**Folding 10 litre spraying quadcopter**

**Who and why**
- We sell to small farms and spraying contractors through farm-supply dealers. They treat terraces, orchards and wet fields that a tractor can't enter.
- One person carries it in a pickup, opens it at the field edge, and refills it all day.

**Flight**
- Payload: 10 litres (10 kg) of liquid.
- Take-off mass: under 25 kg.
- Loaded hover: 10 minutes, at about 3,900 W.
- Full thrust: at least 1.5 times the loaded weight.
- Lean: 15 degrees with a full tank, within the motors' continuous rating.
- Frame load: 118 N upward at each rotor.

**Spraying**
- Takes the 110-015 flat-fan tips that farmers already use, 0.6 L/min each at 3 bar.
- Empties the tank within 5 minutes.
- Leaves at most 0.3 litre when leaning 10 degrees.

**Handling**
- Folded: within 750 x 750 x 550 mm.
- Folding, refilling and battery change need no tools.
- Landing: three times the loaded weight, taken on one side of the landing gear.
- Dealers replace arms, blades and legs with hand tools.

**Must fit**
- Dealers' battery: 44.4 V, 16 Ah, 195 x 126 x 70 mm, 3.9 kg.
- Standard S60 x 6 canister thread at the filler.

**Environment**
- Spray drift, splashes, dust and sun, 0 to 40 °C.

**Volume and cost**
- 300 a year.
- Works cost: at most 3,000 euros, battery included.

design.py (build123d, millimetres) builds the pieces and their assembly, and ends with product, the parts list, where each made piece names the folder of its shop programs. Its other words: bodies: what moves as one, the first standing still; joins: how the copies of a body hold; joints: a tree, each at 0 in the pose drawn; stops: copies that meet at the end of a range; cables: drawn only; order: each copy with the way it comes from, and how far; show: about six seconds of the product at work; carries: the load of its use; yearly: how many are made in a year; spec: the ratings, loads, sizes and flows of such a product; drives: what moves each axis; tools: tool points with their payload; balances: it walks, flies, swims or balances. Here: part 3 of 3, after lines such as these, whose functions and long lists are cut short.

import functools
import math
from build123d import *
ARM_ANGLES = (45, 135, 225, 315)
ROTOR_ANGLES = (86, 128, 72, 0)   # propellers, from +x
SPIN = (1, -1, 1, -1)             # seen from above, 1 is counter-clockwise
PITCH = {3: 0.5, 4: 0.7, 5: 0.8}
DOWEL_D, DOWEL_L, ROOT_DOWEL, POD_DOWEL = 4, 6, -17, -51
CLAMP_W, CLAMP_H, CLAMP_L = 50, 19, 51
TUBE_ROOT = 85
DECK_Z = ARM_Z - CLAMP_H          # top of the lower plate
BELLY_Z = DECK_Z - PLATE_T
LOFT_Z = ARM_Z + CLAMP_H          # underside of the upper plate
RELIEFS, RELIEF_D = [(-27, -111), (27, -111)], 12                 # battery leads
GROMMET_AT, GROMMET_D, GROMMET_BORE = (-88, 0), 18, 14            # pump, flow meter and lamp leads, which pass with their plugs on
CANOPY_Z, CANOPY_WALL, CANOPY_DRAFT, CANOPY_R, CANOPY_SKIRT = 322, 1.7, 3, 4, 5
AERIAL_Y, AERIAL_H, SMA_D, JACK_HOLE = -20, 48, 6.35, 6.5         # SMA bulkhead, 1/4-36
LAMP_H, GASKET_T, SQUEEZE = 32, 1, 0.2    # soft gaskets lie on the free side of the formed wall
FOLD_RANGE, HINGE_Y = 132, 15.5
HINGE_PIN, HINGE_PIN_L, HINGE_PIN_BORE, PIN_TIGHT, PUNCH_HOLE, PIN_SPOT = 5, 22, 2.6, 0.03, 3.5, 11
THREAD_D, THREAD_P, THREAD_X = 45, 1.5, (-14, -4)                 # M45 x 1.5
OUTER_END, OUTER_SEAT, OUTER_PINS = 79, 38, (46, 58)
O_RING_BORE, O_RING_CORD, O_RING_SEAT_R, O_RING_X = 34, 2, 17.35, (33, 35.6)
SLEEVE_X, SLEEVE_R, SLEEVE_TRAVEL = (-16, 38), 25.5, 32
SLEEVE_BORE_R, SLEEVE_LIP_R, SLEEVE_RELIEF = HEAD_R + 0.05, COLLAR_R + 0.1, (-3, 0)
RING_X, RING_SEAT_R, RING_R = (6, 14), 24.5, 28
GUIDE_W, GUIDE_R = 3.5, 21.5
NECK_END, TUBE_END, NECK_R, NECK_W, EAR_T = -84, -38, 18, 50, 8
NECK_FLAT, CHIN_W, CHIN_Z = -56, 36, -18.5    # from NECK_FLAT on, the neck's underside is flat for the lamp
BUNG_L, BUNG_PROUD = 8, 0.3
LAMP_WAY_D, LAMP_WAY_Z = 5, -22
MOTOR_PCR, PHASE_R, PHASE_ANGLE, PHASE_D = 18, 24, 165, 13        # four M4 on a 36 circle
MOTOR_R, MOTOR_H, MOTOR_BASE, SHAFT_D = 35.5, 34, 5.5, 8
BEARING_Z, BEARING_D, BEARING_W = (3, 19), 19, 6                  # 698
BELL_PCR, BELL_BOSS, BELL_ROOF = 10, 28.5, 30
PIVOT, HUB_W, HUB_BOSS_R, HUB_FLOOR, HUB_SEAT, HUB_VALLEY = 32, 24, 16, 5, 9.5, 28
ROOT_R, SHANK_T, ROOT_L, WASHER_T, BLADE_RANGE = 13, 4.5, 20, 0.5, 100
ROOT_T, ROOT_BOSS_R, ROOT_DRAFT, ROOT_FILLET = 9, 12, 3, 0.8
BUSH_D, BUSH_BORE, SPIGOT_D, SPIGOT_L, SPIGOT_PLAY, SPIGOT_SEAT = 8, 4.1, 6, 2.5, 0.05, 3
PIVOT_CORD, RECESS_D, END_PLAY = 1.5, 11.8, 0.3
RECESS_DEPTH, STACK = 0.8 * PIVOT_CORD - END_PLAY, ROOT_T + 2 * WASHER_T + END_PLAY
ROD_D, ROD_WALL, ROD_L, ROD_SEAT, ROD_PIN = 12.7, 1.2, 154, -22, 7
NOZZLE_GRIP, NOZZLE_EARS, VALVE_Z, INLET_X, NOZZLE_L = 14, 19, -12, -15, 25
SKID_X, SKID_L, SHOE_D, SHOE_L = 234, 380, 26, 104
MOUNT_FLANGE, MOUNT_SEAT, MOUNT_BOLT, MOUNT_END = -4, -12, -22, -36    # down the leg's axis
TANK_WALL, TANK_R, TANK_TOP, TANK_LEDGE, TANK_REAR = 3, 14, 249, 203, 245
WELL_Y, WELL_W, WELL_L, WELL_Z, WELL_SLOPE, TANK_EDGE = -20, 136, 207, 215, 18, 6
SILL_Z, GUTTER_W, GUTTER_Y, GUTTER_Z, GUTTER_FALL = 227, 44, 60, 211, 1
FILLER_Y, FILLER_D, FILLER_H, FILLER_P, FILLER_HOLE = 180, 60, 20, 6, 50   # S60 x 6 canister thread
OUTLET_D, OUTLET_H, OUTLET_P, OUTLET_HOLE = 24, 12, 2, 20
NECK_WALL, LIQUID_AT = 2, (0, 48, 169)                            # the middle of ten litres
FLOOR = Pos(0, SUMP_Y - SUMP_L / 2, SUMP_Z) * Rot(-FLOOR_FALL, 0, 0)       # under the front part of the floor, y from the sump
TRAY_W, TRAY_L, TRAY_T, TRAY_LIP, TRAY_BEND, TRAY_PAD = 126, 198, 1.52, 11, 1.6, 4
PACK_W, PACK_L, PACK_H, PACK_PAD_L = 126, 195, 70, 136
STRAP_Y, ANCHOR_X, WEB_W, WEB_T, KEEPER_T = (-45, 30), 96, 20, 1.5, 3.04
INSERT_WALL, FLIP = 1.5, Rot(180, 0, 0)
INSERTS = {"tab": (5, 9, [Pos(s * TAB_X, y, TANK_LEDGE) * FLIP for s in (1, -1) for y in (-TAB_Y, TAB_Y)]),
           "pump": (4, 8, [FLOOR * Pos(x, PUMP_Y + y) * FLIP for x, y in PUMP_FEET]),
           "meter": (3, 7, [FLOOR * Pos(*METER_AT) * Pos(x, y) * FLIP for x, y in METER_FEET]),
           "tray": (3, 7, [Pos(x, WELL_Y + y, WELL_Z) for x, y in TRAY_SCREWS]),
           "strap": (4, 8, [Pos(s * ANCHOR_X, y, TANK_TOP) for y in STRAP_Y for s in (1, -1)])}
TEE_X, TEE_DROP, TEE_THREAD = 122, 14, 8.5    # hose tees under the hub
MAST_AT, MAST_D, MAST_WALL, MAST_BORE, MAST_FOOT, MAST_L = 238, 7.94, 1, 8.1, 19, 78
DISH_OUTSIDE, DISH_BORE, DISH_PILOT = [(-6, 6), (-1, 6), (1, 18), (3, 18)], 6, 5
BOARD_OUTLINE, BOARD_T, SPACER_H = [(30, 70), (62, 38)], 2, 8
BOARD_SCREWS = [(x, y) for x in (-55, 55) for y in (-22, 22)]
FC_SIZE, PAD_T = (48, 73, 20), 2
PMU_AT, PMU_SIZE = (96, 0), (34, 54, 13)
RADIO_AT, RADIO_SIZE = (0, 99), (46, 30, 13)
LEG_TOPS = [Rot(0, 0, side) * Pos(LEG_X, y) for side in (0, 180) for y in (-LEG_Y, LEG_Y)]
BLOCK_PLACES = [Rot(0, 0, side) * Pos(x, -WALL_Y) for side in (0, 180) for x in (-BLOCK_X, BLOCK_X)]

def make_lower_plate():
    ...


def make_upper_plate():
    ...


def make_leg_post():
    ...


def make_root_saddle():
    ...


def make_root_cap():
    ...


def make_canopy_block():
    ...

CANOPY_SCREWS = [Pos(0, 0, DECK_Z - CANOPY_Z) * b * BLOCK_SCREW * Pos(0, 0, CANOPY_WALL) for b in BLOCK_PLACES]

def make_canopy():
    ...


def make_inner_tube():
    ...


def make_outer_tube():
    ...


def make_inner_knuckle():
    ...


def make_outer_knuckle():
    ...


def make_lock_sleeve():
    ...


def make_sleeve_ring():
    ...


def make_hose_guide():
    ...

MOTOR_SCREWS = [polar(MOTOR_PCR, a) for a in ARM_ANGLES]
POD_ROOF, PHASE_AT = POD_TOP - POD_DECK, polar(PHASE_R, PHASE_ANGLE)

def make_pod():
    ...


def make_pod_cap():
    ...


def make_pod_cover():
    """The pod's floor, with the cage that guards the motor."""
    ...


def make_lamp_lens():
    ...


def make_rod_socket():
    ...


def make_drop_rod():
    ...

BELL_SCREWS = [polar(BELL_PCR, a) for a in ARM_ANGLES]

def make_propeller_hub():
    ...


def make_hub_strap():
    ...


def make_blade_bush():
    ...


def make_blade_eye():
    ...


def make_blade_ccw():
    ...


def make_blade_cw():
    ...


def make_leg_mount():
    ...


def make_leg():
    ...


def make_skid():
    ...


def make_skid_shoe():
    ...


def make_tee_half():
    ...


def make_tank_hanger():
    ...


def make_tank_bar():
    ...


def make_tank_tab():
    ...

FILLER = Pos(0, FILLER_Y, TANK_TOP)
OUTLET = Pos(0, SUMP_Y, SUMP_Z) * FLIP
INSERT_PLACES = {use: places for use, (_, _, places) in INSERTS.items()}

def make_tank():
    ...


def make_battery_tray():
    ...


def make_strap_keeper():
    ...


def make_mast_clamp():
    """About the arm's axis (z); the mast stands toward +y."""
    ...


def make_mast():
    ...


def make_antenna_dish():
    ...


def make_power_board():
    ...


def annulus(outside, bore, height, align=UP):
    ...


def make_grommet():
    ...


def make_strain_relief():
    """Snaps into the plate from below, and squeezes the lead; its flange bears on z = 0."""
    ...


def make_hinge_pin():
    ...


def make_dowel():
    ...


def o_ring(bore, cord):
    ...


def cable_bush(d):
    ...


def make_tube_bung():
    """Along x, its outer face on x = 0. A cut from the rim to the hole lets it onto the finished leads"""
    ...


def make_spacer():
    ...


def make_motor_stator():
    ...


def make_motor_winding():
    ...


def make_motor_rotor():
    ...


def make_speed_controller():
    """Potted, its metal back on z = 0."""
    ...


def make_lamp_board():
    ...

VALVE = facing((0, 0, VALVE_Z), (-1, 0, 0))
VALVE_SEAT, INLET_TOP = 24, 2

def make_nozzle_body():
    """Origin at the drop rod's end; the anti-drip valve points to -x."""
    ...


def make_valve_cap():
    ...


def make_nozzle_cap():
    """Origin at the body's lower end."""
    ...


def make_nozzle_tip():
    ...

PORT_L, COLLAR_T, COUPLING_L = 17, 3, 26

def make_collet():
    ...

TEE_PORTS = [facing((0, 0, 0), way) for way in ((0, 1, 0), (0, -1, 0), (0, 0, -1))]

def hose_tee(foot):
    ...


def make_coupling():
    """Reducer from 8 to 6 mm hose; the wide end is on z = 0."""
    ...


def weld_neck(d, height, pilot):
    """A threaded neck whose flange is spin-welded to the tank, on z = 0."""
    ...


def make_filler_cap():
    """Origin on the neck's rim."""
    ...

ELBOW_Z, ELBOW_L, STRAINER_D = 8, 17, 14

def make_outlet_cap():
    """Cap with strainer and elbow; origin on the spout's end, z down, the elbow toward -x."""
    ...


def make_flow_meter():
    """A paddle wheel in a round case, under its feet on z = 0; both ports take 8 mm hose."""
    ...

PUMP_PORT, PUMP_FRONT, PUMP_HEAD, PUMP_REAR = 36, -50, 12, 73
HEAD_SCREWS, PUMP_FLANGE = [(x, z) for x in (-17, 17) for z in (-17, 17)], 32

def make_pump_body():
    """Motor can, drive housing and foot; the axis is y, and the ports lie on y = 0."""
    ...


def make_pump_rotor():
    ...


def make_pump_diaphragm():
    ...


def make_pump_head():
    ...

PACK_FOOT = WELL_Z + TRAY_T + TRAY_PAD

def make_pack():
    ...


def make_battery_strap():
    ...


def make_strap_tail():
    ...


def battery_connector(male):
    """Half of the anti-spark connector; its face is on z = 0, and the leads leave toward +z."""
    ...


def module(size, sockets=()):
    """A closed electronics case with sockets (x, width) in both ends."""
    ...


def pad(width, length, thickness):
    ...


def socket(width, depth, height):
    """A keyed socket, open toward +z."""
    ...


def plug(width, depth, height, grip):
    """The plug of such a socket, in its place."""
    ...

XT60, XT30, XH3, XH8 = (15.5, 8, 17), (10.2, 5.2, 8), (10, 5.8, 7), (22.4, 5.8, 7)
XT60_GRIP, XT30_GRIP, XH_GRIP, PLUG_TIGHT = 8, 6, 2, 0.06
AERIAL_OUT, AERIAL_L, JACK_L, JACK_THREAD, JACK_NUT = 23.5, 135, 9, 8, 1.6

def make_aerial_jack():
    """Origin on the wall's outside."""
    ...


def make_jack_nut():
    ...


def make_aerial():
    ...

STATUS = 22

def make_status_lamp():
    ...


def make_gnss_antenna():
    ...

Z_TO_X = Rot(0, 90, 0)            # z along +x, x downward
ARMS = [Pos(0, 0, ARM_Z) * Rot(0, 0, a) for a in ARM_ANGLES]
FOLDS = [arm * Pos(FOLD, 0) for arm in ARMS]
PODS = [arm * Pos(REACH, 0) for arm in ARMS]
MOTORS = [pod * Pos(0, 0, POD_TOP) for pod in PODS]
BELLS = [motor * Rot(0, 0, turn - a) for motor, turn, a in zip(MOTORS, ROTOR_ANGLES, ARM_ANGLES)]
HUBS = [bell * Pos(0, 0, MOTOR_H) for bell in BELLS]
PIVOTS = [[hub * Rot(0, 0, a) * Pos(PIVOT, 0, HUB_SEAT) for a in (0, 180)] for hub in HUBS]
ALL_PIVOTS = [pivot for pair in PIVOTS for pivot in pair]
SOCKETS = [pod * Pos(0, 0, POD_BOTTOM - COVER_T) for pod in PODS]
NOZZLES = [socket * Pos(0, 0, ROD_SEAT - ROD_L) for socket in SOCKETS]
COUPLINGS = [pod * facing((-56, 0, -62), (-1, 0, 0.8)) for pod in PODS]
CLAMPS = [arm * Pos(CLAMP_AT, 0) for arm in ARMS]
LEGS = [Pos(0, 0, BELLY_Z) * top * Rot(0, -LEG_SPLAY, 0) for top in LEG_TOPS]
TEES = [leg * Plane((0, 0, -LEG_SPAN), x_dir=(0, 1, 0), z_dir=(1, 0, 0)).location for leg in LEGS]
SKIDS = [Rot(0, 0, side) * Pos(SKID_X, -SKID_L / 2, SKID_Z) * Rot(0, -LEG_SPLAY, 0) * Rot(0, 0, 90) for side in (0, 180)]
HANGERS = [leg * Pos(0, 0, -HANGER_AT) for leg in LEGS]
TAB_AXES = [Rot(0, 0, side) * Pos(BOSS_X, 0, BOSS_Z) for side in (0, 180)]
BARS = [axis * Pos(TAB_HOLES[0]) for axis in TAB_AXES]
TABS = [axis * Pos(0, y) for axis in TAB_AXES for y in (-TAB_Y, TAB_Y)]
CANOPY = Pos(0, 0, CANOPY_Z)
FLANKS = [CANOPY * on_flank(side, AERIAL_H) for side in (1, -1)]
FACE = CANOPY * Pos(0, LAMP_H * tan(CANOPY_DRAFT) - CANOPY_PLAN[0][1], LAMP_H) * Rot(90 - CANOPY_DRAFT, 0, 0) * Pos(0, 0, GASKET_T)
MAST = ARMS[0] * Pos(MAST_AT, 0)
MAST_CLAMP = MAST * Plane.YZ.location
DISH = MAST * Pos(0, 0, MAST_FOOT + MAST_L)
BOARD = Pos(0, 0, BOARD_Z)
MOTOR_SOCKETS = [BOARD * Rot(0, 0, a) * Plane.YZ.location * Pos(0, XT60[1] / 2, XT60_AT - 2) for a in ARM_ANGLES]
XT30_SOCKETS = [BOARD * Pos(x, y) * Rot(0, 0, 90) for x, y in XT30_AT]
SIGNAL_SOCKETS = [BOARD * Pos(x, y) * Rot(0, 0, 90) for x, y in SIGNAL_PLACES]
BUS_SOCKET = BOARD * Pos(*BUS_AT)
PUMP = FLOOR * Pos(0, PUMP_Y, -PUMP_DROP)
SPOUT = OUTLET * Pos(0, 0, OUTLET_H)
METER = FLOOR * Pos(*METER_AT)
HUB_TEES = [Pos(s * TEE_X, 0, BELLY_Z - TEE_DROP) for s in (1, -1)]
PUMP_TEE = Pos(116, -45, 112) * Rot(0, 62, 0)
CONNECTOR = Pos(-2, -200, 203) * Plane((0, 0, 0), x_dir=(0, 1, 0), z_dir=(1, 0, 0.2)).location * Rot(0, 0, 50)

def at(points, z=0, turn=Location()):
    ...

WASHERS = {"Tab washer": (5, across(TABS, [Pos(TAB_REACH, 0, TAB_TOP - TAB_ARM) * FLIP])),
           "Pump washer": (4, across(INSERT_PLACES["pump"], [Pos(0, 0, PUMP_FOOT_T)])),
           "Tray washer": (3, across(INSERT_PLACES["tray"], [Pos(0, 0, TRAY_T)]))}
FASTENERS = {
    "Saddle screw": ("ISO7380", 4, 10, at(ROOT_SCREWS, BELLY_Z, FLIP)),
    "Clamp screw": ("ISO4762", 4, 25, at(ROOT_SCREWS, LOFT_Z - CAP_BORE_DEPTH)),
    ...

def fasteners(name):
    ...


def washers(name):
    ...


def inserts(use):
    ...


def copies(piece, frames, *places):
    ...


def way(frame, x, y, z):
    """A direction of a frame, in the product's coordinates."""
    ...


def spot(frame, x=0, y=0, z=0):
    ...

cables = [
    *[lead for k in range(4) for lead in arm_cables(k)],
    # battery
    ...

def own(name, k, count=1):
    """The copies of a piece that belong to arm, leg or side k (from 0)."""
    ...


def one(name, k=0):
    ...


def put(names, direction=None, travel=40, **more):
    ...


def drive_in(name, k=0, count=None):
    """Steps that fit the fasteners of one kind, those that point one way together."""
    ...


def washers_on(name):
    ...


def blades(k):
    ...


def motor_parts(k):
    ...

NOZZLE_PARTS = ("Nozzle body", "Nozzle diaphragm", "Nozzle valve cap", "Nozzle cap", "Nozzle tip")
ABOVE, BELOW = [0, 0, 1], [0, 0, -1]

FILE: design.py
def arm_steps(k):
    n, out, back = k + 1, way(ARMS[k], 1, 0, 0), way(ARMS[k], -1, 0, 0)
    cover = [put(one("Pod cover", k)), put(one("Rod socket", k), BELOW), *drive_in("Socket screw", k, 3), put(one("Drop rod", k), BELOW),
             put([one(name, k) for name in NOZZLE_PARTS], BELOW), *drive_in("Nozzle bolt", k, 1), *drive_in("Nozzle nut", k, 1)]
    pod = [put(one("Pod", k)), put(one("Pod dowel", k), BELOW), put(one("Lamp bush", k), back, 60), put(one("Cable bush", k), ABOVE),
           put(motor_parts(k), ABOVE), *drive_in("Motor screw", k, 4), put(one("Speed controller", k), BELOW),
           *drive_in("Controller screw", k, 2), put(one("Lamp board", k), BELOW), put(one("Lamp lens", k), BELOW),
           {"group": f"cover {n}", "steps": cover}, put(f"@cover {n}", BELOW, 80), *drive_in("Cover screw", k, 4)]
    mast = [put("Mast clamp-1", back, 170), *drive_in("Mast screw"), put("Mast-1", ABOVE), put("Antenna dish-1", ABOVE), put("Positioning antenna-1", ABOVE)]
    arm = [put(one("Inner knuckle", k)), put(one("Inner tube", k), back), *drive_in("Inner pin screw", k, 4),
           put(one("Outer knuckle", k), out), put(one("Hinge pin", k), ABOVE), put(one("Outer tube", k), out, 60), *drive_in("Outer pin screw", k, 4),
           put(one("Sleeve O-ring", k), out, 320), put(one("Lock sleeve", k), out, 330), put(one("Sleeve ring", k), out, 310), put(one("Hose guide", k), out, 240),
           put(one("Tube bung", k), out), {"group": f"pod {n}", "steps": pod}, put(f"@pod {n}", BELOW, 80), put(one("Pod cap", k), ABOVE), *drive_in("Neck screw", k, 4),
           *(mast if k == 0 else [])]
    return [{"group": f"arm {n}", "steps": arm}, put(f"@arm {n}", ABOVE, 300)]


def gear_steps(side):
    legs = (2 * side, 2 * side + 1)
    up, inward, outward = way(LEGS[legs[0]], 0, 0, 1), way(LEGS[legs[0]], -1, 0, 0), way(LEGS[legs[0]], 1, 0, 0)
    steps = [put(one("Skid", side)), put([one("Tee half", 2 * i) for i in legs], inward), put(own("Leg", side, 2), up),
             put([one("Tee half", 2 * i + 1) for i in legs], outward), *drive_in("Tee bolt", side, 8), *drive_in("Tee nut", side, 8),
             put(one("Skid shoe", 2 * side), way(SKIDS[side], -1, 0, 0), 110), put(one("Skid shoe", 2 * side + 1), way(SKIDS[side], 1, 0, 0), 110),
             put(own("Tank hanger", side, 2), up, 115)]
    return [{"group": f"gear {side + 1}", "steps": steps}, put(f"@gear {side + 1}", way(LEGS[legs[0]], 0, 0, -1)),
            *drive_in("Leg bolt", side, 2), *drive_in("Leg nut", side, 2)]


def propeller_steps(k):
    shims = own("Blade washer", k, 4)
    return [put(one("Propeller hub", k), ABOVE), *drive_in("Hub screw", k, 4), put(own("Blade bush", k, 2), ABOVE), put(shims[0::2], ABOVE),
            *[step for blade, eye in zip(blades(k), own("Blade eye", k, 2))
              for step in ({"group": f"moulded {eye}", "steps": [put(eye), put(blade, ABOVE)]}, put(f"@moulded {eye}", ABOVE))],
            put(own("Pivot O-ring", k, 2), ABOVE), put(shims[1::2], ABOVE),
            put(one("Hub strap", k), ABOVE), *drive_in("Blade bolt", k, 2)]


TANK_INSERTS = {use: own(f"{use.capitalize()} insert", 0, len(places)) for use, places in INSERT_PLACES.items()}
board_steps = [put("Power board-1"), put([*own("Motor socket", 0, 4), *own("Supply socket", 0, 2), *own("Signal socket", 0, 5), "Bus socket-1"], ABOVE)]
tank_steps = [put("Tank-1"), *[put(names, way(INSERT_PLACES[use][0], 0, 0, 1), 70) for use, names in TANK_INSERTS.items()],
              put("Filler neck-1", ABOVE), put("Outlet neck-1", BELOW), put("Outlet cap-1", BELOW),
              put("Flow meter-1", way(FLOOR, 0, 0, -1)), *drive_in("Meter screw"),
              {"group": "pump", "steps": [put(["Pump body-1", "Pump rotor-1", "Pump diaphragm-1", "Pump head-1"]), *drive_in("Pump head screw")]},
              put("@pump", way(FLOOR, 0, 0, -1), 60), washers_on("Pump washer"), *drive_in("Pump screw"),
              put("Battery tray-1", ABOVE), washers_on("Tray washer"), *drive_in("Tray screw"), put("Battery pad-1", ABOVE),
              put(own("Strap tail", 0, 4), ABOVE, 50), put(own("Strap keeper", 0, 4), ABOVE, 50), *drive_in("Keeper screw"), put("Filler cap-1", ABOVE),
              put(own("Tank tab", 0, 4), BELOW, 70), washers_on("Tab washer"), *drive_in("Tab screw")]
# With its straps out of their buckles, the battery rises over the tray's lip and the sill, and slides out at the front, 21 under the strain reliefs.
BATTERY_LIFT = [0, 0, SILL_Z + 1 - PACK_FOOT]
canopy_steps = [put("Canopy-1"), put("Lamp pad-1", way(FACE, 0, 0, 1)), put(["Status lamp-1", "Status lens-1"], way(FACE, 0, 0, 1)),
                *[step for k, flank in enumerate(FLANKS) for step in (put(one("Aerial jack", k), way(flank, 0, 0, -1), 12),
                                                                   *[put(one(name, k), way(flank, 0, 0, 1)) for name in ("Aerial gasket", "Jack nut", "Aerial")])]]
order = [put("Lower plate-1"), put("Grommet-1", ABOVE), put(own("Strain relief", 0, 2), BELOW),
         *[step for k in range(4) for step in ({"group": f"saddle {k + 1}", "steps": [put(one("Root saddle", k)), put(one("Root dowel", k), BELOW)]},
                                               put(f"@saddle {k + 1}", ABOVE))], *drive_in("Saddle screw"),
         put(own("Canopy block", 0, 4), ABOVE), *drive_in("Block screw"),
         *[put([one("Hub tee", k), *own("Hub tee collet", k, 3)], BELOW) for k in range(2)], *drive_in("Fitting screw"),
         put(own("Board spacer", 0, 4), ABOVE), *drive_in("Spacer screw"), {"group": "board", "steps": board_steps}, put("@board", ABOVE), *drive_in("Board screw"),
         put("Damping pad-1", ABOVE), put("Flight controller-1", ABOVE), put(["Power module-1", "Radio receiver-1"], ABOVE),
         *[put(one("Motor plug", k), path=[way(ARMS[k], 11, 0, 0), [0, 0, 40]]) for k in range(4)],
         *[step for k in range(4) for step in arm_steps(k)],
         put([*own("Supply plug", 0, 2), *own("Signal plug", 0, 5), "Bus plug-1"], ABOVE),
         put(own("Root cap", 0, 4), ABOVE), *drive_in("Clamp screw"), put(own("Leg post", 0, 4), ABOVE, 50), put("Upper plate-1", ABOVE), *drive_in("Plate screw"),
         put(own("Leg mount", 0, 4), BELOW), *drive_in("Mount screw"), *gear_steps(0), *gear_steps(1),
         {"group": "tank", "steps": tank_steps}, put("@tank", BELOW, 300), *drive_in("Hanger screw"),
         *[put(one("Tank bar", k), way(axis, 1, 0, 0), 60) for k, axis in enumerate(TAB_AXES)], *drive_in("Bar screw"),
         {"group": "canopy", "steps": canopy_steps}, put("@canopy", ABOVE, 180),
         *[put(one("Sealing washer", k), way(screw, 0, 0, 1)) for k, screw in enumerate(CANOPY_SCREWS)], *drive_in("Canopy screw"),
         put(["Pump tee-1", *own("Pump tee collet", 0, 3)], BELOW, 100),
         *[put([one("Hose coupling", k), one("Coupling collet", k)], BELOW, 60) for k in range(4)],
         put("Battery pack-1", path=[BATTERY_LIFT, [0, -300, 0]]), *[put(strap, in_place="threaded") for strap in own("Battery strap", 0, 2)],
         put(["Aircraft plug-1", "Battery socket-1"], [0, -1, 0]),
         *[step for k in range(4) for step in propeller_steps(k)]]

UNSCREWED = SLEEVE_TRAVEL / THREAD_P * 360
bodies, joints, stops, joins, drives = {"hub": [], "pump rotor": ["Pump rotor-1"], "connector": ["Aircraft plug-1", "Battery socket-1"]}, [], [], [], []
parked, blades_in = {}, {}

for k in range(4):
    n, out = k + 1, way(ARMS[k], 1, 0, 0)
    singles = ("Outer knuckle", "Sleeve O-ring", "Outer tube", "Hose guide", "Lamp bush", "Pod", "Pod cap", "Pod cover", "Lamp lens", "Lamp board", "Speed controller",
               "Motor stator", "Motor winding", "Rod socket", "Drop rod", *NOZZLE_PARTS, "Nozzle bolt", "Nozzle nut", "Hose coupling", "Coupling collet",
               "Cable bush", "Tube bung", "Pod dowel")
    several = {"Outer pin screw": 4, "Neck screw": 4, "Motor screw": 4, "Controller screw": 2, "Cover screw": 4, "Socket screw": 3, "Motor bearing outer": 2}
    spinning = {"Motor rotor": 1, "Motor bearing inner": 2, "Propeller hub": 1, "Hub strap": 1, "Hub screw": 4, "Blade bolt": 2, "Blade bush": 2, "Blade washer": 4,
                "Pivot O-ring": 2}
    bodies[f"arm {n}"] = [*[one(name, k) for name in singles], *[c for name, count in several.items() for c in own(name, k, count)]]
    bodies[f"sleeve {n}"], bodies[f"ring {n}"] = [one("Lock sleeve", k)], [one("Sleeve ring", k)]
    bodies[f"rotor {n}"] = [c for name, count in spinning.items() for c in own(name, k, count)]
    parked[f"rotor {n}"] = SPIN[k] * (ARM_ANGLES[k] + 90 - ROTOR_ANGLES[k]) % 360
    laid_in = {f"blade {n}a": 90, f"blade {n}b": -90}
    blades_in.update(laid_in)
    joints += [
        # The sleeve holds the arm straight; folded, it stays by the friction of the spring pin in its tongue.
        {"name": f"fold {n}", "type": "hinge", "on": "hub", "moves": f"arm {n}", "at": spot(FOLDS[k], 0, HINGE_Y), "axis": ABOVE, "range": [0, FOLD_RANGE],
         "after": {f"sleeve {n}": UNSCREWED, f"rotor {n}": parked[f"rotor {n}"], **laid_in}, "holds_by": [one("Hinge pin", k), one("Outer knuckle", k)]},
        {"name": f"sleeve {n}", "type": "screw", "on": f"arm {n}", "moves": f"sleeve {n}", "at": spot(FOLDS[k]), "axis": out, "pitch": THREAD_P,
         "range": [0, UNSCREWED], "comes_out": True},
        {"name": f"ring {n}", "type": "hinge", "on": f"sleeve {n}", "moves": f"ring {n}", "at": spot(FOLDS[k], sum(RING_X) / 2), "axis": out, "holds_by": "hand"},
        {"name": f"rotor {n}", "type": "hinge", "on": f"arm {n}", "moves": f"rotor {n}", "at": spot(MOTORS[k], 0, 0, MOTOR_H / 2), "axis": [0, 0, SPIN[k]]}]
    stops += [{"joint": f"fold {n}", "at": end, "between": [one("Outer knuckle", k), one("Inner knuckle", k)]} for end in (0, FOLD_RANGE)]
    stops += [{"joint": f"sleeve {n}", "at": 0, "between": [one("Lock sleeve", k), one("Outer knuckle", k)]},
              {"joint": f"sleeve {n}", "at": UNSCREWED, "between": [one("Lock sleeve", k), one("Hose guide", k)]}]
    for i, (letter, blade) in enumerate(zip("ab", blades(k))):
        name, eye = f"blade {n}{letter}", one("Blade eye", 2 * k + i)
        bodies[name] = [blade, eye]
        joins.append([blade, eye, "overmould"])
        joints.append({"name": name, "type": "hinge", "on": f"rotor {n}", "moves": name, "at": spot(PIVOTS[k][i], 0, 0, STACK / 2), "axis": ABOVE,
                       "range": [-BLADE_RANGE, BLADE_RANGE], "holds_by": [one("Pivot O-ring", 2 * k + i), eye]})
        stops += [{"joint": name, "at": end, "between": [blade, one("Propeller hub", k)]} for end in (-BLADE_RANGE, BLADE_RANGE)]
    # 160 rpm/V is 0.06 N m/A: 38 A rated, 55 A peak. Hovering at 24.4 kg takes 60 N at 4550 rpm and 1.8 N m. The rear pair takes 4% more while
    # the tank is full, and 2.1 N m when it leans 15 degrees and gives 10% to steering. Full throttle gives 107 N at 6150 rpm, 1.8 times the mean.
    drives.append({"joint": f"rotor {n}", "by": [one("Motor stator", k), one("Motor rotor", k)], "rated": 2.3, "peak": 3.3, "speed": 37000})
    joins += [[one(a, k), one(b, k), how] for a, b, how in (
        ("Inner tube", "Inner knuckle", "glue"), ("Outer tube", "Outer knuckle", "glue"), ("Hinge pin", "Inner knuckle", "press"),
        ("Hose guide", "Outer knuckle", "glue"), ("Lamp bush", "Pod", "press"), ("Pod cap", "Outer tube", "clamp"), ("Pod", "Outer tube", "clamp"),
        ("Lamp board", "Pod", "glue"), ("Lamp lens", "Pod", "glue"), ("Drop rod", "Rod socket", "glue"), ("Leg", "Leg mount", "glue"),
        ("Tank hanger", "Leg", "clamp"), ("Motor plug", "Motor socket", "press"), ("Cable bush", "Pod", "press"), ("Tube bung", "Outer tube", "press"),
        ("Pod dowel", "Pod", "press"), ("Root dowel", "Root saddle", "press"))]
    joins += [[one(half, k), one("Inner tube", k), "clamp"] for half in ("Root saddle", "Root cap")]
    joins += [[one("Motor socket", k), "Power board-1", "solder"], [one("Skid shoe", k), one("Skid", k // 2), "press"]]
joins += [["Tank-1", insert, "overmould"] for names in TANK_INSERTS.values() for insert in names]
for kind, count in (("Supply", 2), ("Signal", 5), ("Bus", 1)):
    for k in range(count):
        joins += [[one(f"{kind} socket", k), "Power board-1", "solder"], [one(f"{kind} plug", k), one(f"{kind} socket", k), "press"]]
joins += [["Damping pad-1", "Power board-1", "glue"], ["Flight controller-1", "Damping pad-1", "glue"], ["Power module-1", "Lower plate-1", "glue"],
          ["Radio receiver-1", "Lower plate-1", "glue"], ["Lamp pad-1", "Canopy-1", "glue"], ["Status lamp-1", "Lamp pad-1", "glue"],
          ["Mast clamp-1", "Inner tube-1", "clamp"],
          ["Mast-1", "Mast clamp-1", "glue"], ["Antenna dish-1", "Mast-1", "glue"], ["Positioning antenna-1", "Antenna dish-1", "glue"],
          ["Battery pad-1", "Battery tray-1", "glue"], *[[relief, "Lower plate-1", "snap"] for relief in own("Strain relief", 0, 2)],
          ["Filler neck-1", "Tank-1", "weld"], ["Outlet neck-1", "Tank-1", "weld"]]
joints.append({"name": "pump", "type": "hinge", "on": "hub", "moves": "pump rotor", "at": spot(PUMP, 0, 45), "axis": way(PUMP, 0, 1, 0)})
joints.append({"name": "connector", "type": "hinge", "on": "hub", "moves": "connector", "at": spot(CONNECTOR), "axis": way(CONNECTOR, 0, 0, 1), "slack": True})
drives.append({"joint": "pump", "by": ["Pump body-1", "Pump rotor-1"], "rated": 0.15, "peak": 0.3, "speed": 18000})


def made(material, finish, **more):
    return {"material": material, "finish": finish, **more}


def unit(name, finish, grams, material="ABS", **more):
    return {"bought": name, "finish": finish, "material": material, "grams": grams, **more}


def thread(male, d, pitch, start, end):
    return {"male": male, "d": d, "pitch": pitch, "from": list(start), "to": list(end)}


def tapped_at(points, d, top, bottom):
    return [thread(False, d, PITCH[d], (x, y, top), (x, y, bottom)) for x, y in points]


ALLOY, NYLON = "aluminium 6061-T6", "PA6-GF30"
ANODISED, MOULDED, BLUE, MILKY = "black anodised", "#17171a plastic", "#1e62d8 plastic", "#f2f2f4 plastic"
MOTOR = "brushless outrunner motor 6220, 160 rpm/V, 44.4 V 2500 W"
NOZZLE = "flat-fan spray nozzle 110-015 with 0.7 bar anti-drip valve"
PUMP_UNIT = "diaphragm pump with brushless motor 44.4 V 60 W, 5 L/min, 3.5 bar, IP67"
STRAP_UNIT = "webbing strap 20 between two tails with buckle and eyelet"
CONNECTOR_UNIT = "keyed anti-spark battery connector QS8, 110 A, 300 A peak"
shop_pieces = {
    "Battery tray": made("aluminium 5052-H32", ANODISED),
    **{name: made(ALLOY, ANODISED) for name in ("Lower plate", "Upper plate", "Inner tube", "Outer tube", "Leg", "Skid", "Drop rod", "Mast")},
    **{name: made(ALLOY, ANODISED) for name in ("Root saddle", "Root cap", "Canopy block", "Outer knuckle", "Pod", "Pod cap", "Propeller hub", "Hub strap", "Rod socket",
                                                "Leg mount", "Leg post", "Tank hanger", "Tank bar", "Tank tab", "Strap keeper", "Mast clamp", "Antenna dish", "Blade eye")},
    "Inner knuckle": made(ALLOY, ANODISED, threads=[thread(True, THREAD_D, THREAD_P, (THREAD_X[0], 0, 0), (THREAD_X[1], 0, 0))]),
    "Lock sleeve": made(ALLOY, ANODISED, threads=[thread(False, THREAD_D, THREAD_P, (SLEEVE_X[0], 0, 0), (SLEEVE_RELIEF[0], 0, 0))]),
    "Canopy": made("ASA", "#149cf4 plastic"),
    "Tank": made("HDPE", MILKY),                              # a UV-stabilised grade
    "Sleeve ring": made("rubber EPDM", "#e8963c rubber"), "Skid shoe": made("rubber EPDM", "#2c3038 rubber"),
    "Hose guide": made("PA6", MOULDED), "Pod cover": made(NYLON, MOULDED), "Tee half": made(NYLON, MOULDED),
    "Blade CCW": made(NYLON, "#3c3f4a plastic"), "Blade CW": made(NYLON, "#3c3f4a plastic"), "Lamp lens": made("PC", "#22e0a8 plastic"),
    "Blade bush": made("stainless steel 303", "stainless steel"), "Power board": made("FR4", "black plastic")}
bought_pieces = {
    **{name: {"bought": f"{kind} M{d}" + (f"x{length}" if length else ""), "finish": "stainless steel"} for name, (kind, d, length, _) in FASTENERS.items()},
    **{name: {"bought": f"ISO7089 M{d}", "finish": "stainless steel"} for name, (d, _) in WASHERS.items()},
    **{f"{use.capitalize()} insert": unit(f"knurled mould-in insert M{d} with closed end", "brass", d - 1, "brass C360", threads=tapped_at([(0, 0)], d, 0, -depth))
       for use, (d, depth, _) in INSERTS.items()},
    **{name: {"bought": f"ISO2338 {DOWEL_D}x{DOWEL_L}", "finish": "stainless steel"} for name in ("Root dowel", "Pod dowel")},
    "Hinge pin": unit(f"coiled spring pin ISO 8748, {HINGE_PIN} x {HINGE_PIN_L}", "stainless steel", 2.5, "stainless steel 420"),
    "Sleeve O-ring": {"bought": f"ORING {O_RING_BORE}x{O_RING_CORD}", "material": "rubber FKM", "finish": "black rubber"},
    "Pivot O-ring": {"bought": f"ORING {BUSH_D}x{PIVOT_CORD}", "material": "rubber FKM", "finish": "black rubber"},
    "Blade washer": unit("nylon washer 8.2 x 24 x 0.5", "black plastic", 0.2, "PA6"),
    "Grommet": unit("rubber grommet 14 x 18 for 2.5 to 3 sheet", "black rubber", 1.3, "rubber EPDM"),
    "Strain relief": unit("snap-in strain relief bush for 6 mm cable in a 12 hole", MOULDED, 1, "PA6"),
    "Tube bung": unit("split rubber cable bung 30 x 8 with a 10 hole", "black rubber", 6, "rubber EPDM"),
    "Cable bush": unit("rubber cable bush for a 13 hole", "black rubber", 0.3, "rubber EPDM"),
    "Lamp bush": unit("rubber cable bush for a 5 hole", "black rubber", 0.1, "rubber EPDM"),
    "Battery pad": unit("self-adhesive anti-slip battery pad", "#303030 rubber", 14, "foam"),
    "Board spacer": unit("hexagon spacer M3 x 8", "brass", 1, "brass C360", threads=tapped_at([(0, 0)], 3, SPACER_H, 0)),
    "Motor stator": unit(MOTOR, "#2a2a30 paint", 235, "electrical steel M270-35A", threads=tapped_at(MOTOR_SCREWS, 4, 0, MOTOR_BASE)),
    "Motor winding": unit(MOTOR, "copper", 92, "copper"),
    "Motor bearing outer": unit(MOTOR, "steel", 5, "bearing steel 100Cr6"), "Motor bearing inner": unit(MOTOR, "steel", 2, "bearing steel 100Cr6"),
    "Motor rotor": unit(MOTOR, ANODISED, 155, ALLOY, threads=tapped_at(BELL_SCREWS, 3, MOTOR_H, BELL_BOSS)),
    "Speed controller": unit("potted speed controller 80 A, 6 to 14 cells", "#34363c plastic", 75),
    "Lamp board": unit("green LED module 12 V 1 W", "white plastic", 2),
    "Nozzle body": unit(NOZZLE, MOULDED, 12, "acetal (POM)", threads=[thread(True, 16, 1.5, (0, 0, -NOZZLE_L), (0, 0, 5 - NOZZLE_L)),
                                                                      thread(True, 14, 1, spot(VALVE, z=VALVE_SEAT), spot(VALVE, z=VALVE_SEAT - 3.5))]),
    "Nozzle diaphragm": unit(NOZZLE, "black rubber", 0.5, "rubber FKM"),
    "Nozzle valve cap": unit(NOZZLE, MOULDED, 5, "acetal (POM)", threads=[thread(False, 14, 1, (0, 0, -3), (0, 0, 1))]),
    "Nozzle cap": unit(NOZZLE, "#14b496 plastic", 4, "acetal (POM)", threads=[thread(False, 16, 1.5, (0, 0, 4), (0, 0, -2))]),
    "Nozzle tip": unit(NOZZLE, "#14b496 plastic", 2, "acetal (POM)"),
    "Hose coupling": unit("push-in reducer 8 to 6", MOULDED, 5, "acetal (POM)"), "Coupling collet": unit("push-in reducer 8 to 6", BLUE, 0.5, "acetal (POM)"),
    "Pump tee": unit("push-in tee 8", MOULDED, 10, "acetal (POM)"), "Pump tee collet": unit("push-in tee 8", BLUE, 0.5, "acetal (POM)"),
    "Hub tee": unit("push-in tee 8 with foot", MOULDED, 12, "acetal (POM)", threads=tapped_at([(0, -8), (0, 8)], 3, TEE_DROP, TEE_DROP - TEE_THREAD)),
    "Hub tee collet": unit("push-in tee 8 with foot", BLUE, 0.5, "acetal (POM)"),
    "Filler neck": unit("spin-weld neck S60 x 6", MILKY, 22, "HDPE", threads=[thread(True, FILLER_D, FILLER_P, (0, 0, 3), (0, 0, FILLER_H))]),
    "Outlet neck": unit("spin-weld neck 24 x 2", MILKY, 4, "HDPE", threads=[thread(True, OUTLET_D, OUTLET_P, (0, 0, 3), (0, 0, OUTLET_H))]),
    "Filler cap": unit("vented tank cap S60 x 6 with gasket", "#149cf4 plastic", 32, "PP", threads=[thread(False, FILLER_D, FILLER_P, (0, 0, 0), (0, 0, -16))]),
    "Outlet cap": unit("tank outlet cap 24 with gasket, strainer and elbow", MOULDED, 12, "PP", threads=[thread(False, OUTLET_D, OUTLET_P, (0, 0, 0), (0, 0, -9))]),
    "Flow meter": unit("flow meter 0.2 to 6 L/min, 5 V", MOULDED, 25, "acetal (POM)"),
    "Pump body": unit(PUMP_UNIT, "#34343a paint", 210, ALLOY), "Pump rotor": unit(PUMP_UNIT, "steel", 80, "steel C45"),
    "Pump diaphragm": unit(PUMP_UNIT, "#c8b060 rubber", 10, "rubber EPDM"),
    "Pump head": unit(PUMP_UNIT, MOULDED, 90, "PA6-GF30", threads=[thread(False, 3, PITCH[3], (x, PUMP_HEAD, z), (x, PUMP_HEAD - 12, z)) for x, z in HEAD_SCREWS]),
    "Battery pack": unit("lithium polymer pack 12S 44.4 V 16 Ah with balancing protection board, thermistor and fuse 200 A", "#121216 plastic", 3900),
    "Battery strap": unit(STRAP_UNIT, "#202022 fabric", 6, "fabric"), "Strap tail": unit(STRAP_UNIT, "#202022 fabric", 6, "fabric"),
    "Aircraft plug": unit(CONNECTOR_UNIT, "#2c2e3c plastic", 20), "Battery socket": unit(CONNECTOR_UNIT, "#2c2e3c plastic", 20),
    "Motor socket": unit("XT60PW socket", "#f0b428 plastic", 4), "Motor plug": unit("XT60 plug", "#f0b428 plastic", 4),
    "Supply socket": unit("XT30 socket", "#f0b428 plastic", 1.5), "Supply plug": unit("XT30 plug", "#f0b428 plastic", 1.5),
    "Signal socket": unit("JST XH socket, 3 pins", "white plastic", 0.4), "Signal plug": unit("JST XH plug, 3 pins", "white plastic", 0.4),
    "Bus socket": unit("JST XH socket, 8 pins", "white plastic", 1), "Bus plug": unit("JST XH plug, 8 pins", "white plastic", 1),
    "Damping pad": unit("self-adhesive damping pad", "#505050 rubber", 3, "foam"),
    "Flight controller": unit("flight controller 5 V 3 W with inertial unit and barometer", "#26262a paint", 87, ALLOY),
    "Power module": unit("power module 44.4 V to 5.3 V 3 A with voltage sensing", "#26262a paint", 40, ALLOY),
    "Radio receiver": unit("radio receiver 2.4 GHz 5 V", MOULDED, 20),
    "Aerial jack": unit("SMA bulkhead jack", "brass", 3, "brass C360", threads=[thread(True, SMA_D, 0.7, (0, 0, -CANOPY_WALL), (0, 0, JACK_THREAD))]),
    "Jack nut": unit("thin nut 1/4-36", "brass", 0.3, "brass C360", threads=[thread(False, SMA_D, 0.7, (0, 0, 0), (0, 0, JACK_NUT))]),
    "Aerial": unit("dipole aerial 2.4 GHz with SMA elbow", MOULDED, 12, threads=[thread(False, SMA_D, 0.7, (0, 0, 0), (0, 0, 8))]),
    "Aerial gasket": unit("rubber washer 6.35 x 10 x 1", "black rubber", 0.1, "rubber EPDM"),
    "Sealing washer": unit("rubber washer 3.2 x 7 x 1", "black rubber", 0.05, "rubber EPDM"),
    "Lamp pad": unit("double-sided foam pad 20 x 1", "#303030 rubber", 0.1, "foam"),
    "Status lamp": unit("status lamp module 5 V", MOULDED, 10), "Status lens": unit("status lamp module 5 V", "white plastic", 0.2, "PC"),
    "Positioning antenna": unit("satellite receiver with compass 5 V", "white plastic", 40)}

if __name__ == "__main__":
    collet = make_collet()
    port_ends = [port * Pos(0, 0, PORT_L) for port in TEE_PORTS]
    bearings = [Pos(0, 0, z) for z in BEARING_Z]
    blade_plane = Pos(0, 0, WASHER_T + ROOT_T / 2)
    assembly = Compound(children=[
        Pos(0, 0, BELLY_Z) * make_lower_plate(),  # Lower plate-1
        Pos(0, 0, LOFT_Z) * make_upper_plate(),  # Upper plate-1
        *copies(make_root_saddle(), CLAMPS),  # Root saddle
        *copies(make_dowel(), CLAMPS, Pos(ROOT_DOWEL, 0, -CLAMP_H)),  # Root dowel
        *copies(make_root_cap(), CLAMPS, FLIP),  # Root cap
        *copies(make_leg_post(), [Pos(0, 0, DECK_Z)], *LEG_TOPS),  # Leg post
        *copies(make_canopy_block(), [Pos(0, 0, DECK_Z)], *BLOCK_PLACES),  # Canopy block
        CANOPY * make_canopy(),  # Canopy-1
        Pos(*GROMMET_AT, BELLY_Z) * make_grommet(),  # Grommet-1
        *copies(make_strain_relief(), at(RELIEFS, BELLY_Z)),  # Strain relief
        *copies(make_inner_tube(), ARMS, Pos(TUBE_ROOT, 0)),  # Inner tube
        *copies(make_inner_knuckle(), FOLDS),  # Inner knuckle
        *copies(make_hinge_pin(), FOLDS, Pos(0, HINGE_Y, -HINGE_PIN_L / 2)),  # Hinge pin
        *copies(make_outer_knuckle(), FOLDS),  # Outer knuckle
        *copies(o_ring(2 * O_RING_SEAT_R, O_RING_CORD), FOLDS, Pos(sum(O_RING_X) / 2, 0) * Z_TO_X),  # Sleeve O-ring
        *copies(make_lock_sleeve(), FOLDS),  # Lock sleeve
        *copies(make_sleeve_ring(), FOLDS, Pos(sum(RING_X) / 2, 0) * Z_TO_X),  # Sleeve ring
        *copies(make_hose_guide(), FOLDS, Pos(SLEEVE_X[1] + SLEEVE_TRAVEL + GUIDE_W / 2, 0) * Z_TO_X),  # Hose guide
        *copies(make_outer_tube(), FOLDS, Pos(OUTER_SEAT, 0)),  # Outer tube
        *copies(make_pod(), PODS),  # Pod
        *copies(make_dowel(), PODS, Pos(POD_DOWEL, 0, CHIN_Z)),  # Pod dowel
        *copies(make_tube_bung(), PODS, Pos(TUBE_END + BUNG_PROUD, 0)),  # Tube bung
        *copies(cable_bush(PHASE_D), PODS, Pos(*PHASE_AT, POD_ROOF)),  # Cable bush
        *copies(cable_bush(LAMP_WAY_D), PODS, Pos(TUBE_END, 0, LAMP_WAY_Z) * Z_TO_X),  # Lamp bush
        *copies(make_pod_cap(), PODS, FLIP),  # Pod cap
        *copies(make_pod_cover(), PODS),  # Pod cover
        *copies(make_lamp_lens(), PODS, Pos(TUBE_END, 0, CHIN_Z)),  # Lamp lens
        *copies(make_lamp_board(), PODS, Pos(TUBE_END - 7, 0, CHIN_Z)),  # Lamp board
        *copies(make_speed_controller(), PODS, Pos(0, 0, POD_ROOF)),  # Speed controller
        *copies(make_motor_stator(), MOTORS),  # Motor stator
        *copies(make_motor_winding(), MOTORS),  # Motor winding
        *copies(annulus(BEARING_D, 11.6, BEARING_W), MOTORS, *bearings),  # Motor bearing outer
        *copies(annulus(11.5, SHAFT_D, BEARING_W), MOTORS, *bearings),  # Motor bearing inner
        *copies(make_motor_rotor(), BELLS),  # Motor rotor
        *copies(make_propeller_hub(), HUBS),  # Propeller hub
        *copies(make_hub_strap(), HUBS, Pos(0, 0, HUB_SEAT + STACK)),  # Hub strap
        *copies(make_blade_bush(), ALL_PIVOTS),  # Blade bush
        *copies(annulus(HUB_W, BUSH_D + 0.2, WASHER_T), ALL_PIVOTS, Pos(0, 0, 0), Pos(0, 0, STACK - WASHER_T)),  # Blade washer
        *copies(o_ring(BUSH_D, PIVOT_CORD), ALL_PIVOTS, Pos(0, 0, STACK - WASHER_T - (RECESS_DEPTH + END_PLAY) / 2)),  # Pivot O-ring
        *copies(make_blade_eye(), ALL_PIVOTS, blade_plane),  # Blade eye
        *copies(make_blade_ccw(), PIVOTS[0] + PIVOTS[2], blade_plane),  # Blade CCW
        *copies(make_blade_cw(), PIVOTS[1] + PIVOTS[3], blade_plane),  # Blade CW
        *copies(make_rod_socket(), SOCKETS),  # Rod socket
        *copies(make_drop_rod(), SOCKETS, Pos(0, 0, ROD_SEAT) * Z_TO_X),  # Drop rod
        *copies(make_nozzle_body(), NOZZLES),  # Nozzle body
        *copies(annulus(14, 0, 1), NOZZLES, VALVE * Pos(0, 0, VALVE_SEAT)),  # Nozzle diaphragm
        *copies(make_valve_cap(), NOZZLES, VALVE * Pos(0, 0, VALVE_SEAT)),  # Nozzle valve cap
        *copies(make_nozzle_cap(), NOZZLES, Pos(0, 0, -NOZZLE_L)),  # Nozzle cap
        *copies(make_nozzle_tip(), NOZZLES, Pos(0, 0, -NOZZLE_L)),  # Nozzle tip
        *copies(make_coupling(), COUPLINGS),  # Hose coupling
        *copies(collet, COUPLINGS),  # Coupling collet
        *copies(make_leg_mount(), LEGS),  # Leg mount
        *copies(make_leg(), LEGS, Pos(0, 0, MOUNT_SEAT) * Z_TO_X),  # Leg
        *copies(make_tee_half(), TEES, Rot(0, 180, 0), Rot(0, 0, 0)),  # Tee half
        *copies(make_skid(), SKIDS),  # Skid
        *copies(make_skid_shoe(), SKIDS, Pos(0, 0), Pos(SKID_L - SHOE_L, 0)),  # Skid shoe
        *copies(make_tank_hanger(), HANGERS),  # Tank hanger
        *copies(make_tank_bar(), BARS, Rot(90, 0, 0)),  # Tank bar
        *copies(make_tank_tab(), TABS),  # Tank tab
        Pos(0, 0, 0) * make_tank(),  # Tank-1
        *inserts("tab"),  # Tab insert
        *inserts("pump"),  # Pump insert
        *inserts("meter"),  # Meter insert
        *inserts("tray"),  # Tray insert
        *inserts("strap"),  # Strap insert
        FILLER * weld_neck(FILLER_D, FILLER_H, FILLER_HOLE),  # Filler neck-1
        OUTLET * weld_neck(OUTLET_D, OUTLET_H, OUTLET_HOLE),  # Outlet neck-1
        FILLER * Pos(0, 0, FILLER_H) * make_filler_cap(),  # Filler cap-1
        SPOUT * make_outlet_cap(),  # Outlet cap-1
        METER * make_flow_meter(),  # Flow meter-1
        PUMP * make_pump_body(),  # Pump body-1
        PUMP * make_pump_rotor(),  # Pump rotor-1
        PUMP * make_pump_diaphragm(),  # Pump diaphragm-1
        PUMP * make_pump_head(),  # Pump head-1
        PUMP_TEE * hose_tee(False),  # Pump tee-1
        *copies(collet, [PUMP_TEE], *port_ends),  # Pump tee collet
        *copies(hose_tee(True), HUB_TEES),  # Hub tee
        *copies(collet, HUB_TEES, *port_ends),  # Hub tee collet
        Pos(0, WELL_Y, WELL_Z) * make_battery_tray(),  # Battery tray-1
        Pos(0, WELL_Y, WELL_Z + TRAY_T) * pad(TRAY_W - 4, PACK_PAD_L, TRAY_PAD),  # Battery pad-1
        Pos(0, WELL_Y, PACK_FOOT) * make_pack(),  # Battery pack-1
        *copies(make_battery_strap(), at([(0, y) for y in STRAP_Y], TANK_TOP)),  # Battery strap
        *copies(make_strap_tail(), at([(0, y) for y in STRAP_Y], TANK_TOP), Rot(0, 0, 0), Rot(0, 0, 180)),  # Strap tail
        *copies(make_strap_keeper(), INSERT_PLACES["strap"], Pos(0, 0, WEB_T)),  # Strap keeper
        CONNECTOR * battery_connector(True),  # Aircraft plug-1
        CONNECTOR * FLIP * battery_connector(False),  # Battery socket-1
        *copies(make_spacer(), at(BOARD_SCREWS, DECK_Z)),  # Board spacer
        Pos(0, 0, DECK_Z + SPACER_H) * make_power_board(),  # Power board-1
        *copies(socket(*XT60), MOTOR_SOCKETS),  # Motor socket
        *copies(plug(*XT60, XT60_GRIP), MOTOR_SOCKETS),  # Motor plug
        *copies(socket(*XT30), XT30_SOCKETS),  # Supply socket
        *copies(plug(*XT30, XT30_GRIP), XT30_SOCKETS),  # Supply plug
        *copies(socket(*XH3), SIGNAL_SOCKETS),  # Signal socket
        *copies(plug(*XH3, XH_GRIP), SIGNAL_SOCKETS),  # Signal plug
        BUS_SOCKET * socket(*XH8),  # Bus socket-1
        BUS_SOCKET * plug(*XH8, XH_GRIP),  # Bus plug-1
        BOARD * pad(FC_SIZE[0] - 4, FC_SIZE[1] - 8, PAD_T),  # Damping pad-1
        BOARD * Pos(0, 0, PAD_T) * module(FC_SIZE, [(-14, 8), (0, 14), (14, 8)]),  # Flight controller-1
        Pos(*PMU_AT, DECK_Z) * module(PMU_SIZE, [(0, 10)]),  # Power module-1
        Pos(*RADIO_AT, DECK_Z) * module(RADIO_SIZE, [(0, 22)]),  # Radio receiver-1
        *copies(make_aerial_jack(), FLANKS),  # Aerial jack
        *copies(annulus(10, SMA_D, GASKET_T), FLANKS),  # Aerial gasket
        *copies(make_jack_nut(), FLANKS, Pos(0, 0, GASKET_T - SQUEEZE)),  # Jack nut
        *copies(make_aerial(), FLANKS, Pos(0, 0, GASKET_T - SQUEEZE + JACK_NUT)),  # Aerial
        *copies(annulus(7, 3.2, GASKET_T), [CANOPY], *CANOPY_SCREWS),  # Sealing washer
        FACE * Pos(0, 0, -GASKET_T) * annulus(STATUS - 2, 0, GASKET_T),  # Lamp pad-1
        FACE * make_status_lamp(),  # Status lamp-1
        FACE * Pos(0, 0, 6) * annulus(5, 0, 2.5),  # Status lens-1
        MAST_CLAMP * make_mast_clamp(),  # Mast clamp-1
        MAST * Pos(0, 0, MAST_FOOT) * Rot(0, -90, 0) * make_mast(),  # Mast-1
        DISH * make_antenna_dish(),  # Antenna dish-1
        DISH * Pos(0, 0, DISH_OUTSIDE[-1][0]) * make_gnss_antenna(),  # Positioning antenna-1
        *fasteners("Saddle screw"),  # Saddle screw
        *fasteners("Clamp screw"),  # Clamp screw
        *fasteners("Plate screw"),  # Plate screw
        *fasteners("Pump head screw"),  # Pump head screw
        *fasteners("Mount screw"),  # Mount screw
        *fasteners("Block screw"),  # Block screw
        *fasteners("Spacer screw"),  # Spacer screw
        *fasteners("Board screw"),  # Board screw
        *fasteners("Fitting screw"),  # Fitting screw
        *fasteners("Canopy screw"),  # Canopy screw
        *fasteners("Inner pin screw"),  # Inner pin screw
        *fasteners("Outer pin screw"),  # Outer pin screw
        *fasteners("Neck screw"),  # Neck screw
        *fasteners("Motor screw"),  # Motor screw
        *fasteners("Controller screw"),  # Controller screw
        *fasteners("Cover screw"),  # Cover screw
        *fasteners("Socket screw"),  # Socket screw
        *fasteners("Nozzle bolt"),  # Nozzle bolt
        *fasteners("Nozzle nut"),  # Nozzle nut
        *fasteners("Hub screw"),  # Hub screw
        *fasteners("Blade bolt"),  # Blade bolt
        *fasteners("Leg bolt"),  # Leg bolt
        *fasteners("Leg nut"),  # Leg nut
        *fasteners("Tee bolt"),  # Tee bolt
        *fasteners("Tee nut"),  # Tee nut
        *fasteners("Hanger screw"),  # Hanger screw
        *fasteners("Bar screw"),  # Bar screw
        *washers("Tab washer"),  # Tab washer
        *fasteners("Tab screw"),  # Tab screw
        *washers("Pump washer"),  # Pump washer
        *fasteners("Pump screw"),  # Pump screw
        *fasteners("Meter screw"),  # Meter screw
        *washers("Tray washer"),  # Tray washer
        *fasteners("Tray screw"),  # Tray screw
        *fasteners("Keeper screw"),  # Keeper screw
        *fasteners("Mast screw"),  # Mast screw
    ])

THRUST = 118
working = {**{name: 1440 + angle for name, angle in parked.items()}, "pump": 1440}
product = {
    "name": "Folding 10 litre spraying quadcopter",
    "yearly": 300,
    "pieces": {**{name: {"folder": name.lower().replace(" ", "_"), **piece} for name, piece in shop_pieces.items()}, **bought_pieces},
    "bodies": bodies, "joins": joins, "joints": joints, "stops": stops, "cables": cables, "order": order, "drives": drives,
    "balances": True,
    "tools": [{"on": "Tank-1", "at": list(LIQUID_AT), "payload_kg": 10}],
    "carries": [{"on": ["Tank-1"], "newtons": 100}],
    "spec": {"grams": 13300, "volts": 44.4, "watts": 3900, "run_hours": 0.17,
             "loads": [{"on": "Motor stator-1", "newtons": THRUST, "way": ABOVE, "at": spot(MOTORS[0], z=MOTOR_H / 2)}],
             "flows": [{"of": "water", "bar": 0, "in": spot(FILLER, z=-10), "out": spot(SPOUT, 2 - ELBOW_L, 0, ELBOW_Z), "bore": 4}]},
    "show": [{"move": working, "seconds": 3.5, "steady": True},
             {"move": blades_in, "seconds": 0.8},
             {"move": {**{f"sleeve {k + 1}": UNSCREWED for k in range(4)}, **{f"ring {k + 1}": -UNSCREWED for k in range(4)}}, "seconds": 1.2},
             {"move": {f"fold {k + 1}": FOLD_RANGE for k in range(4)}, "seconds": 1.5}],
}
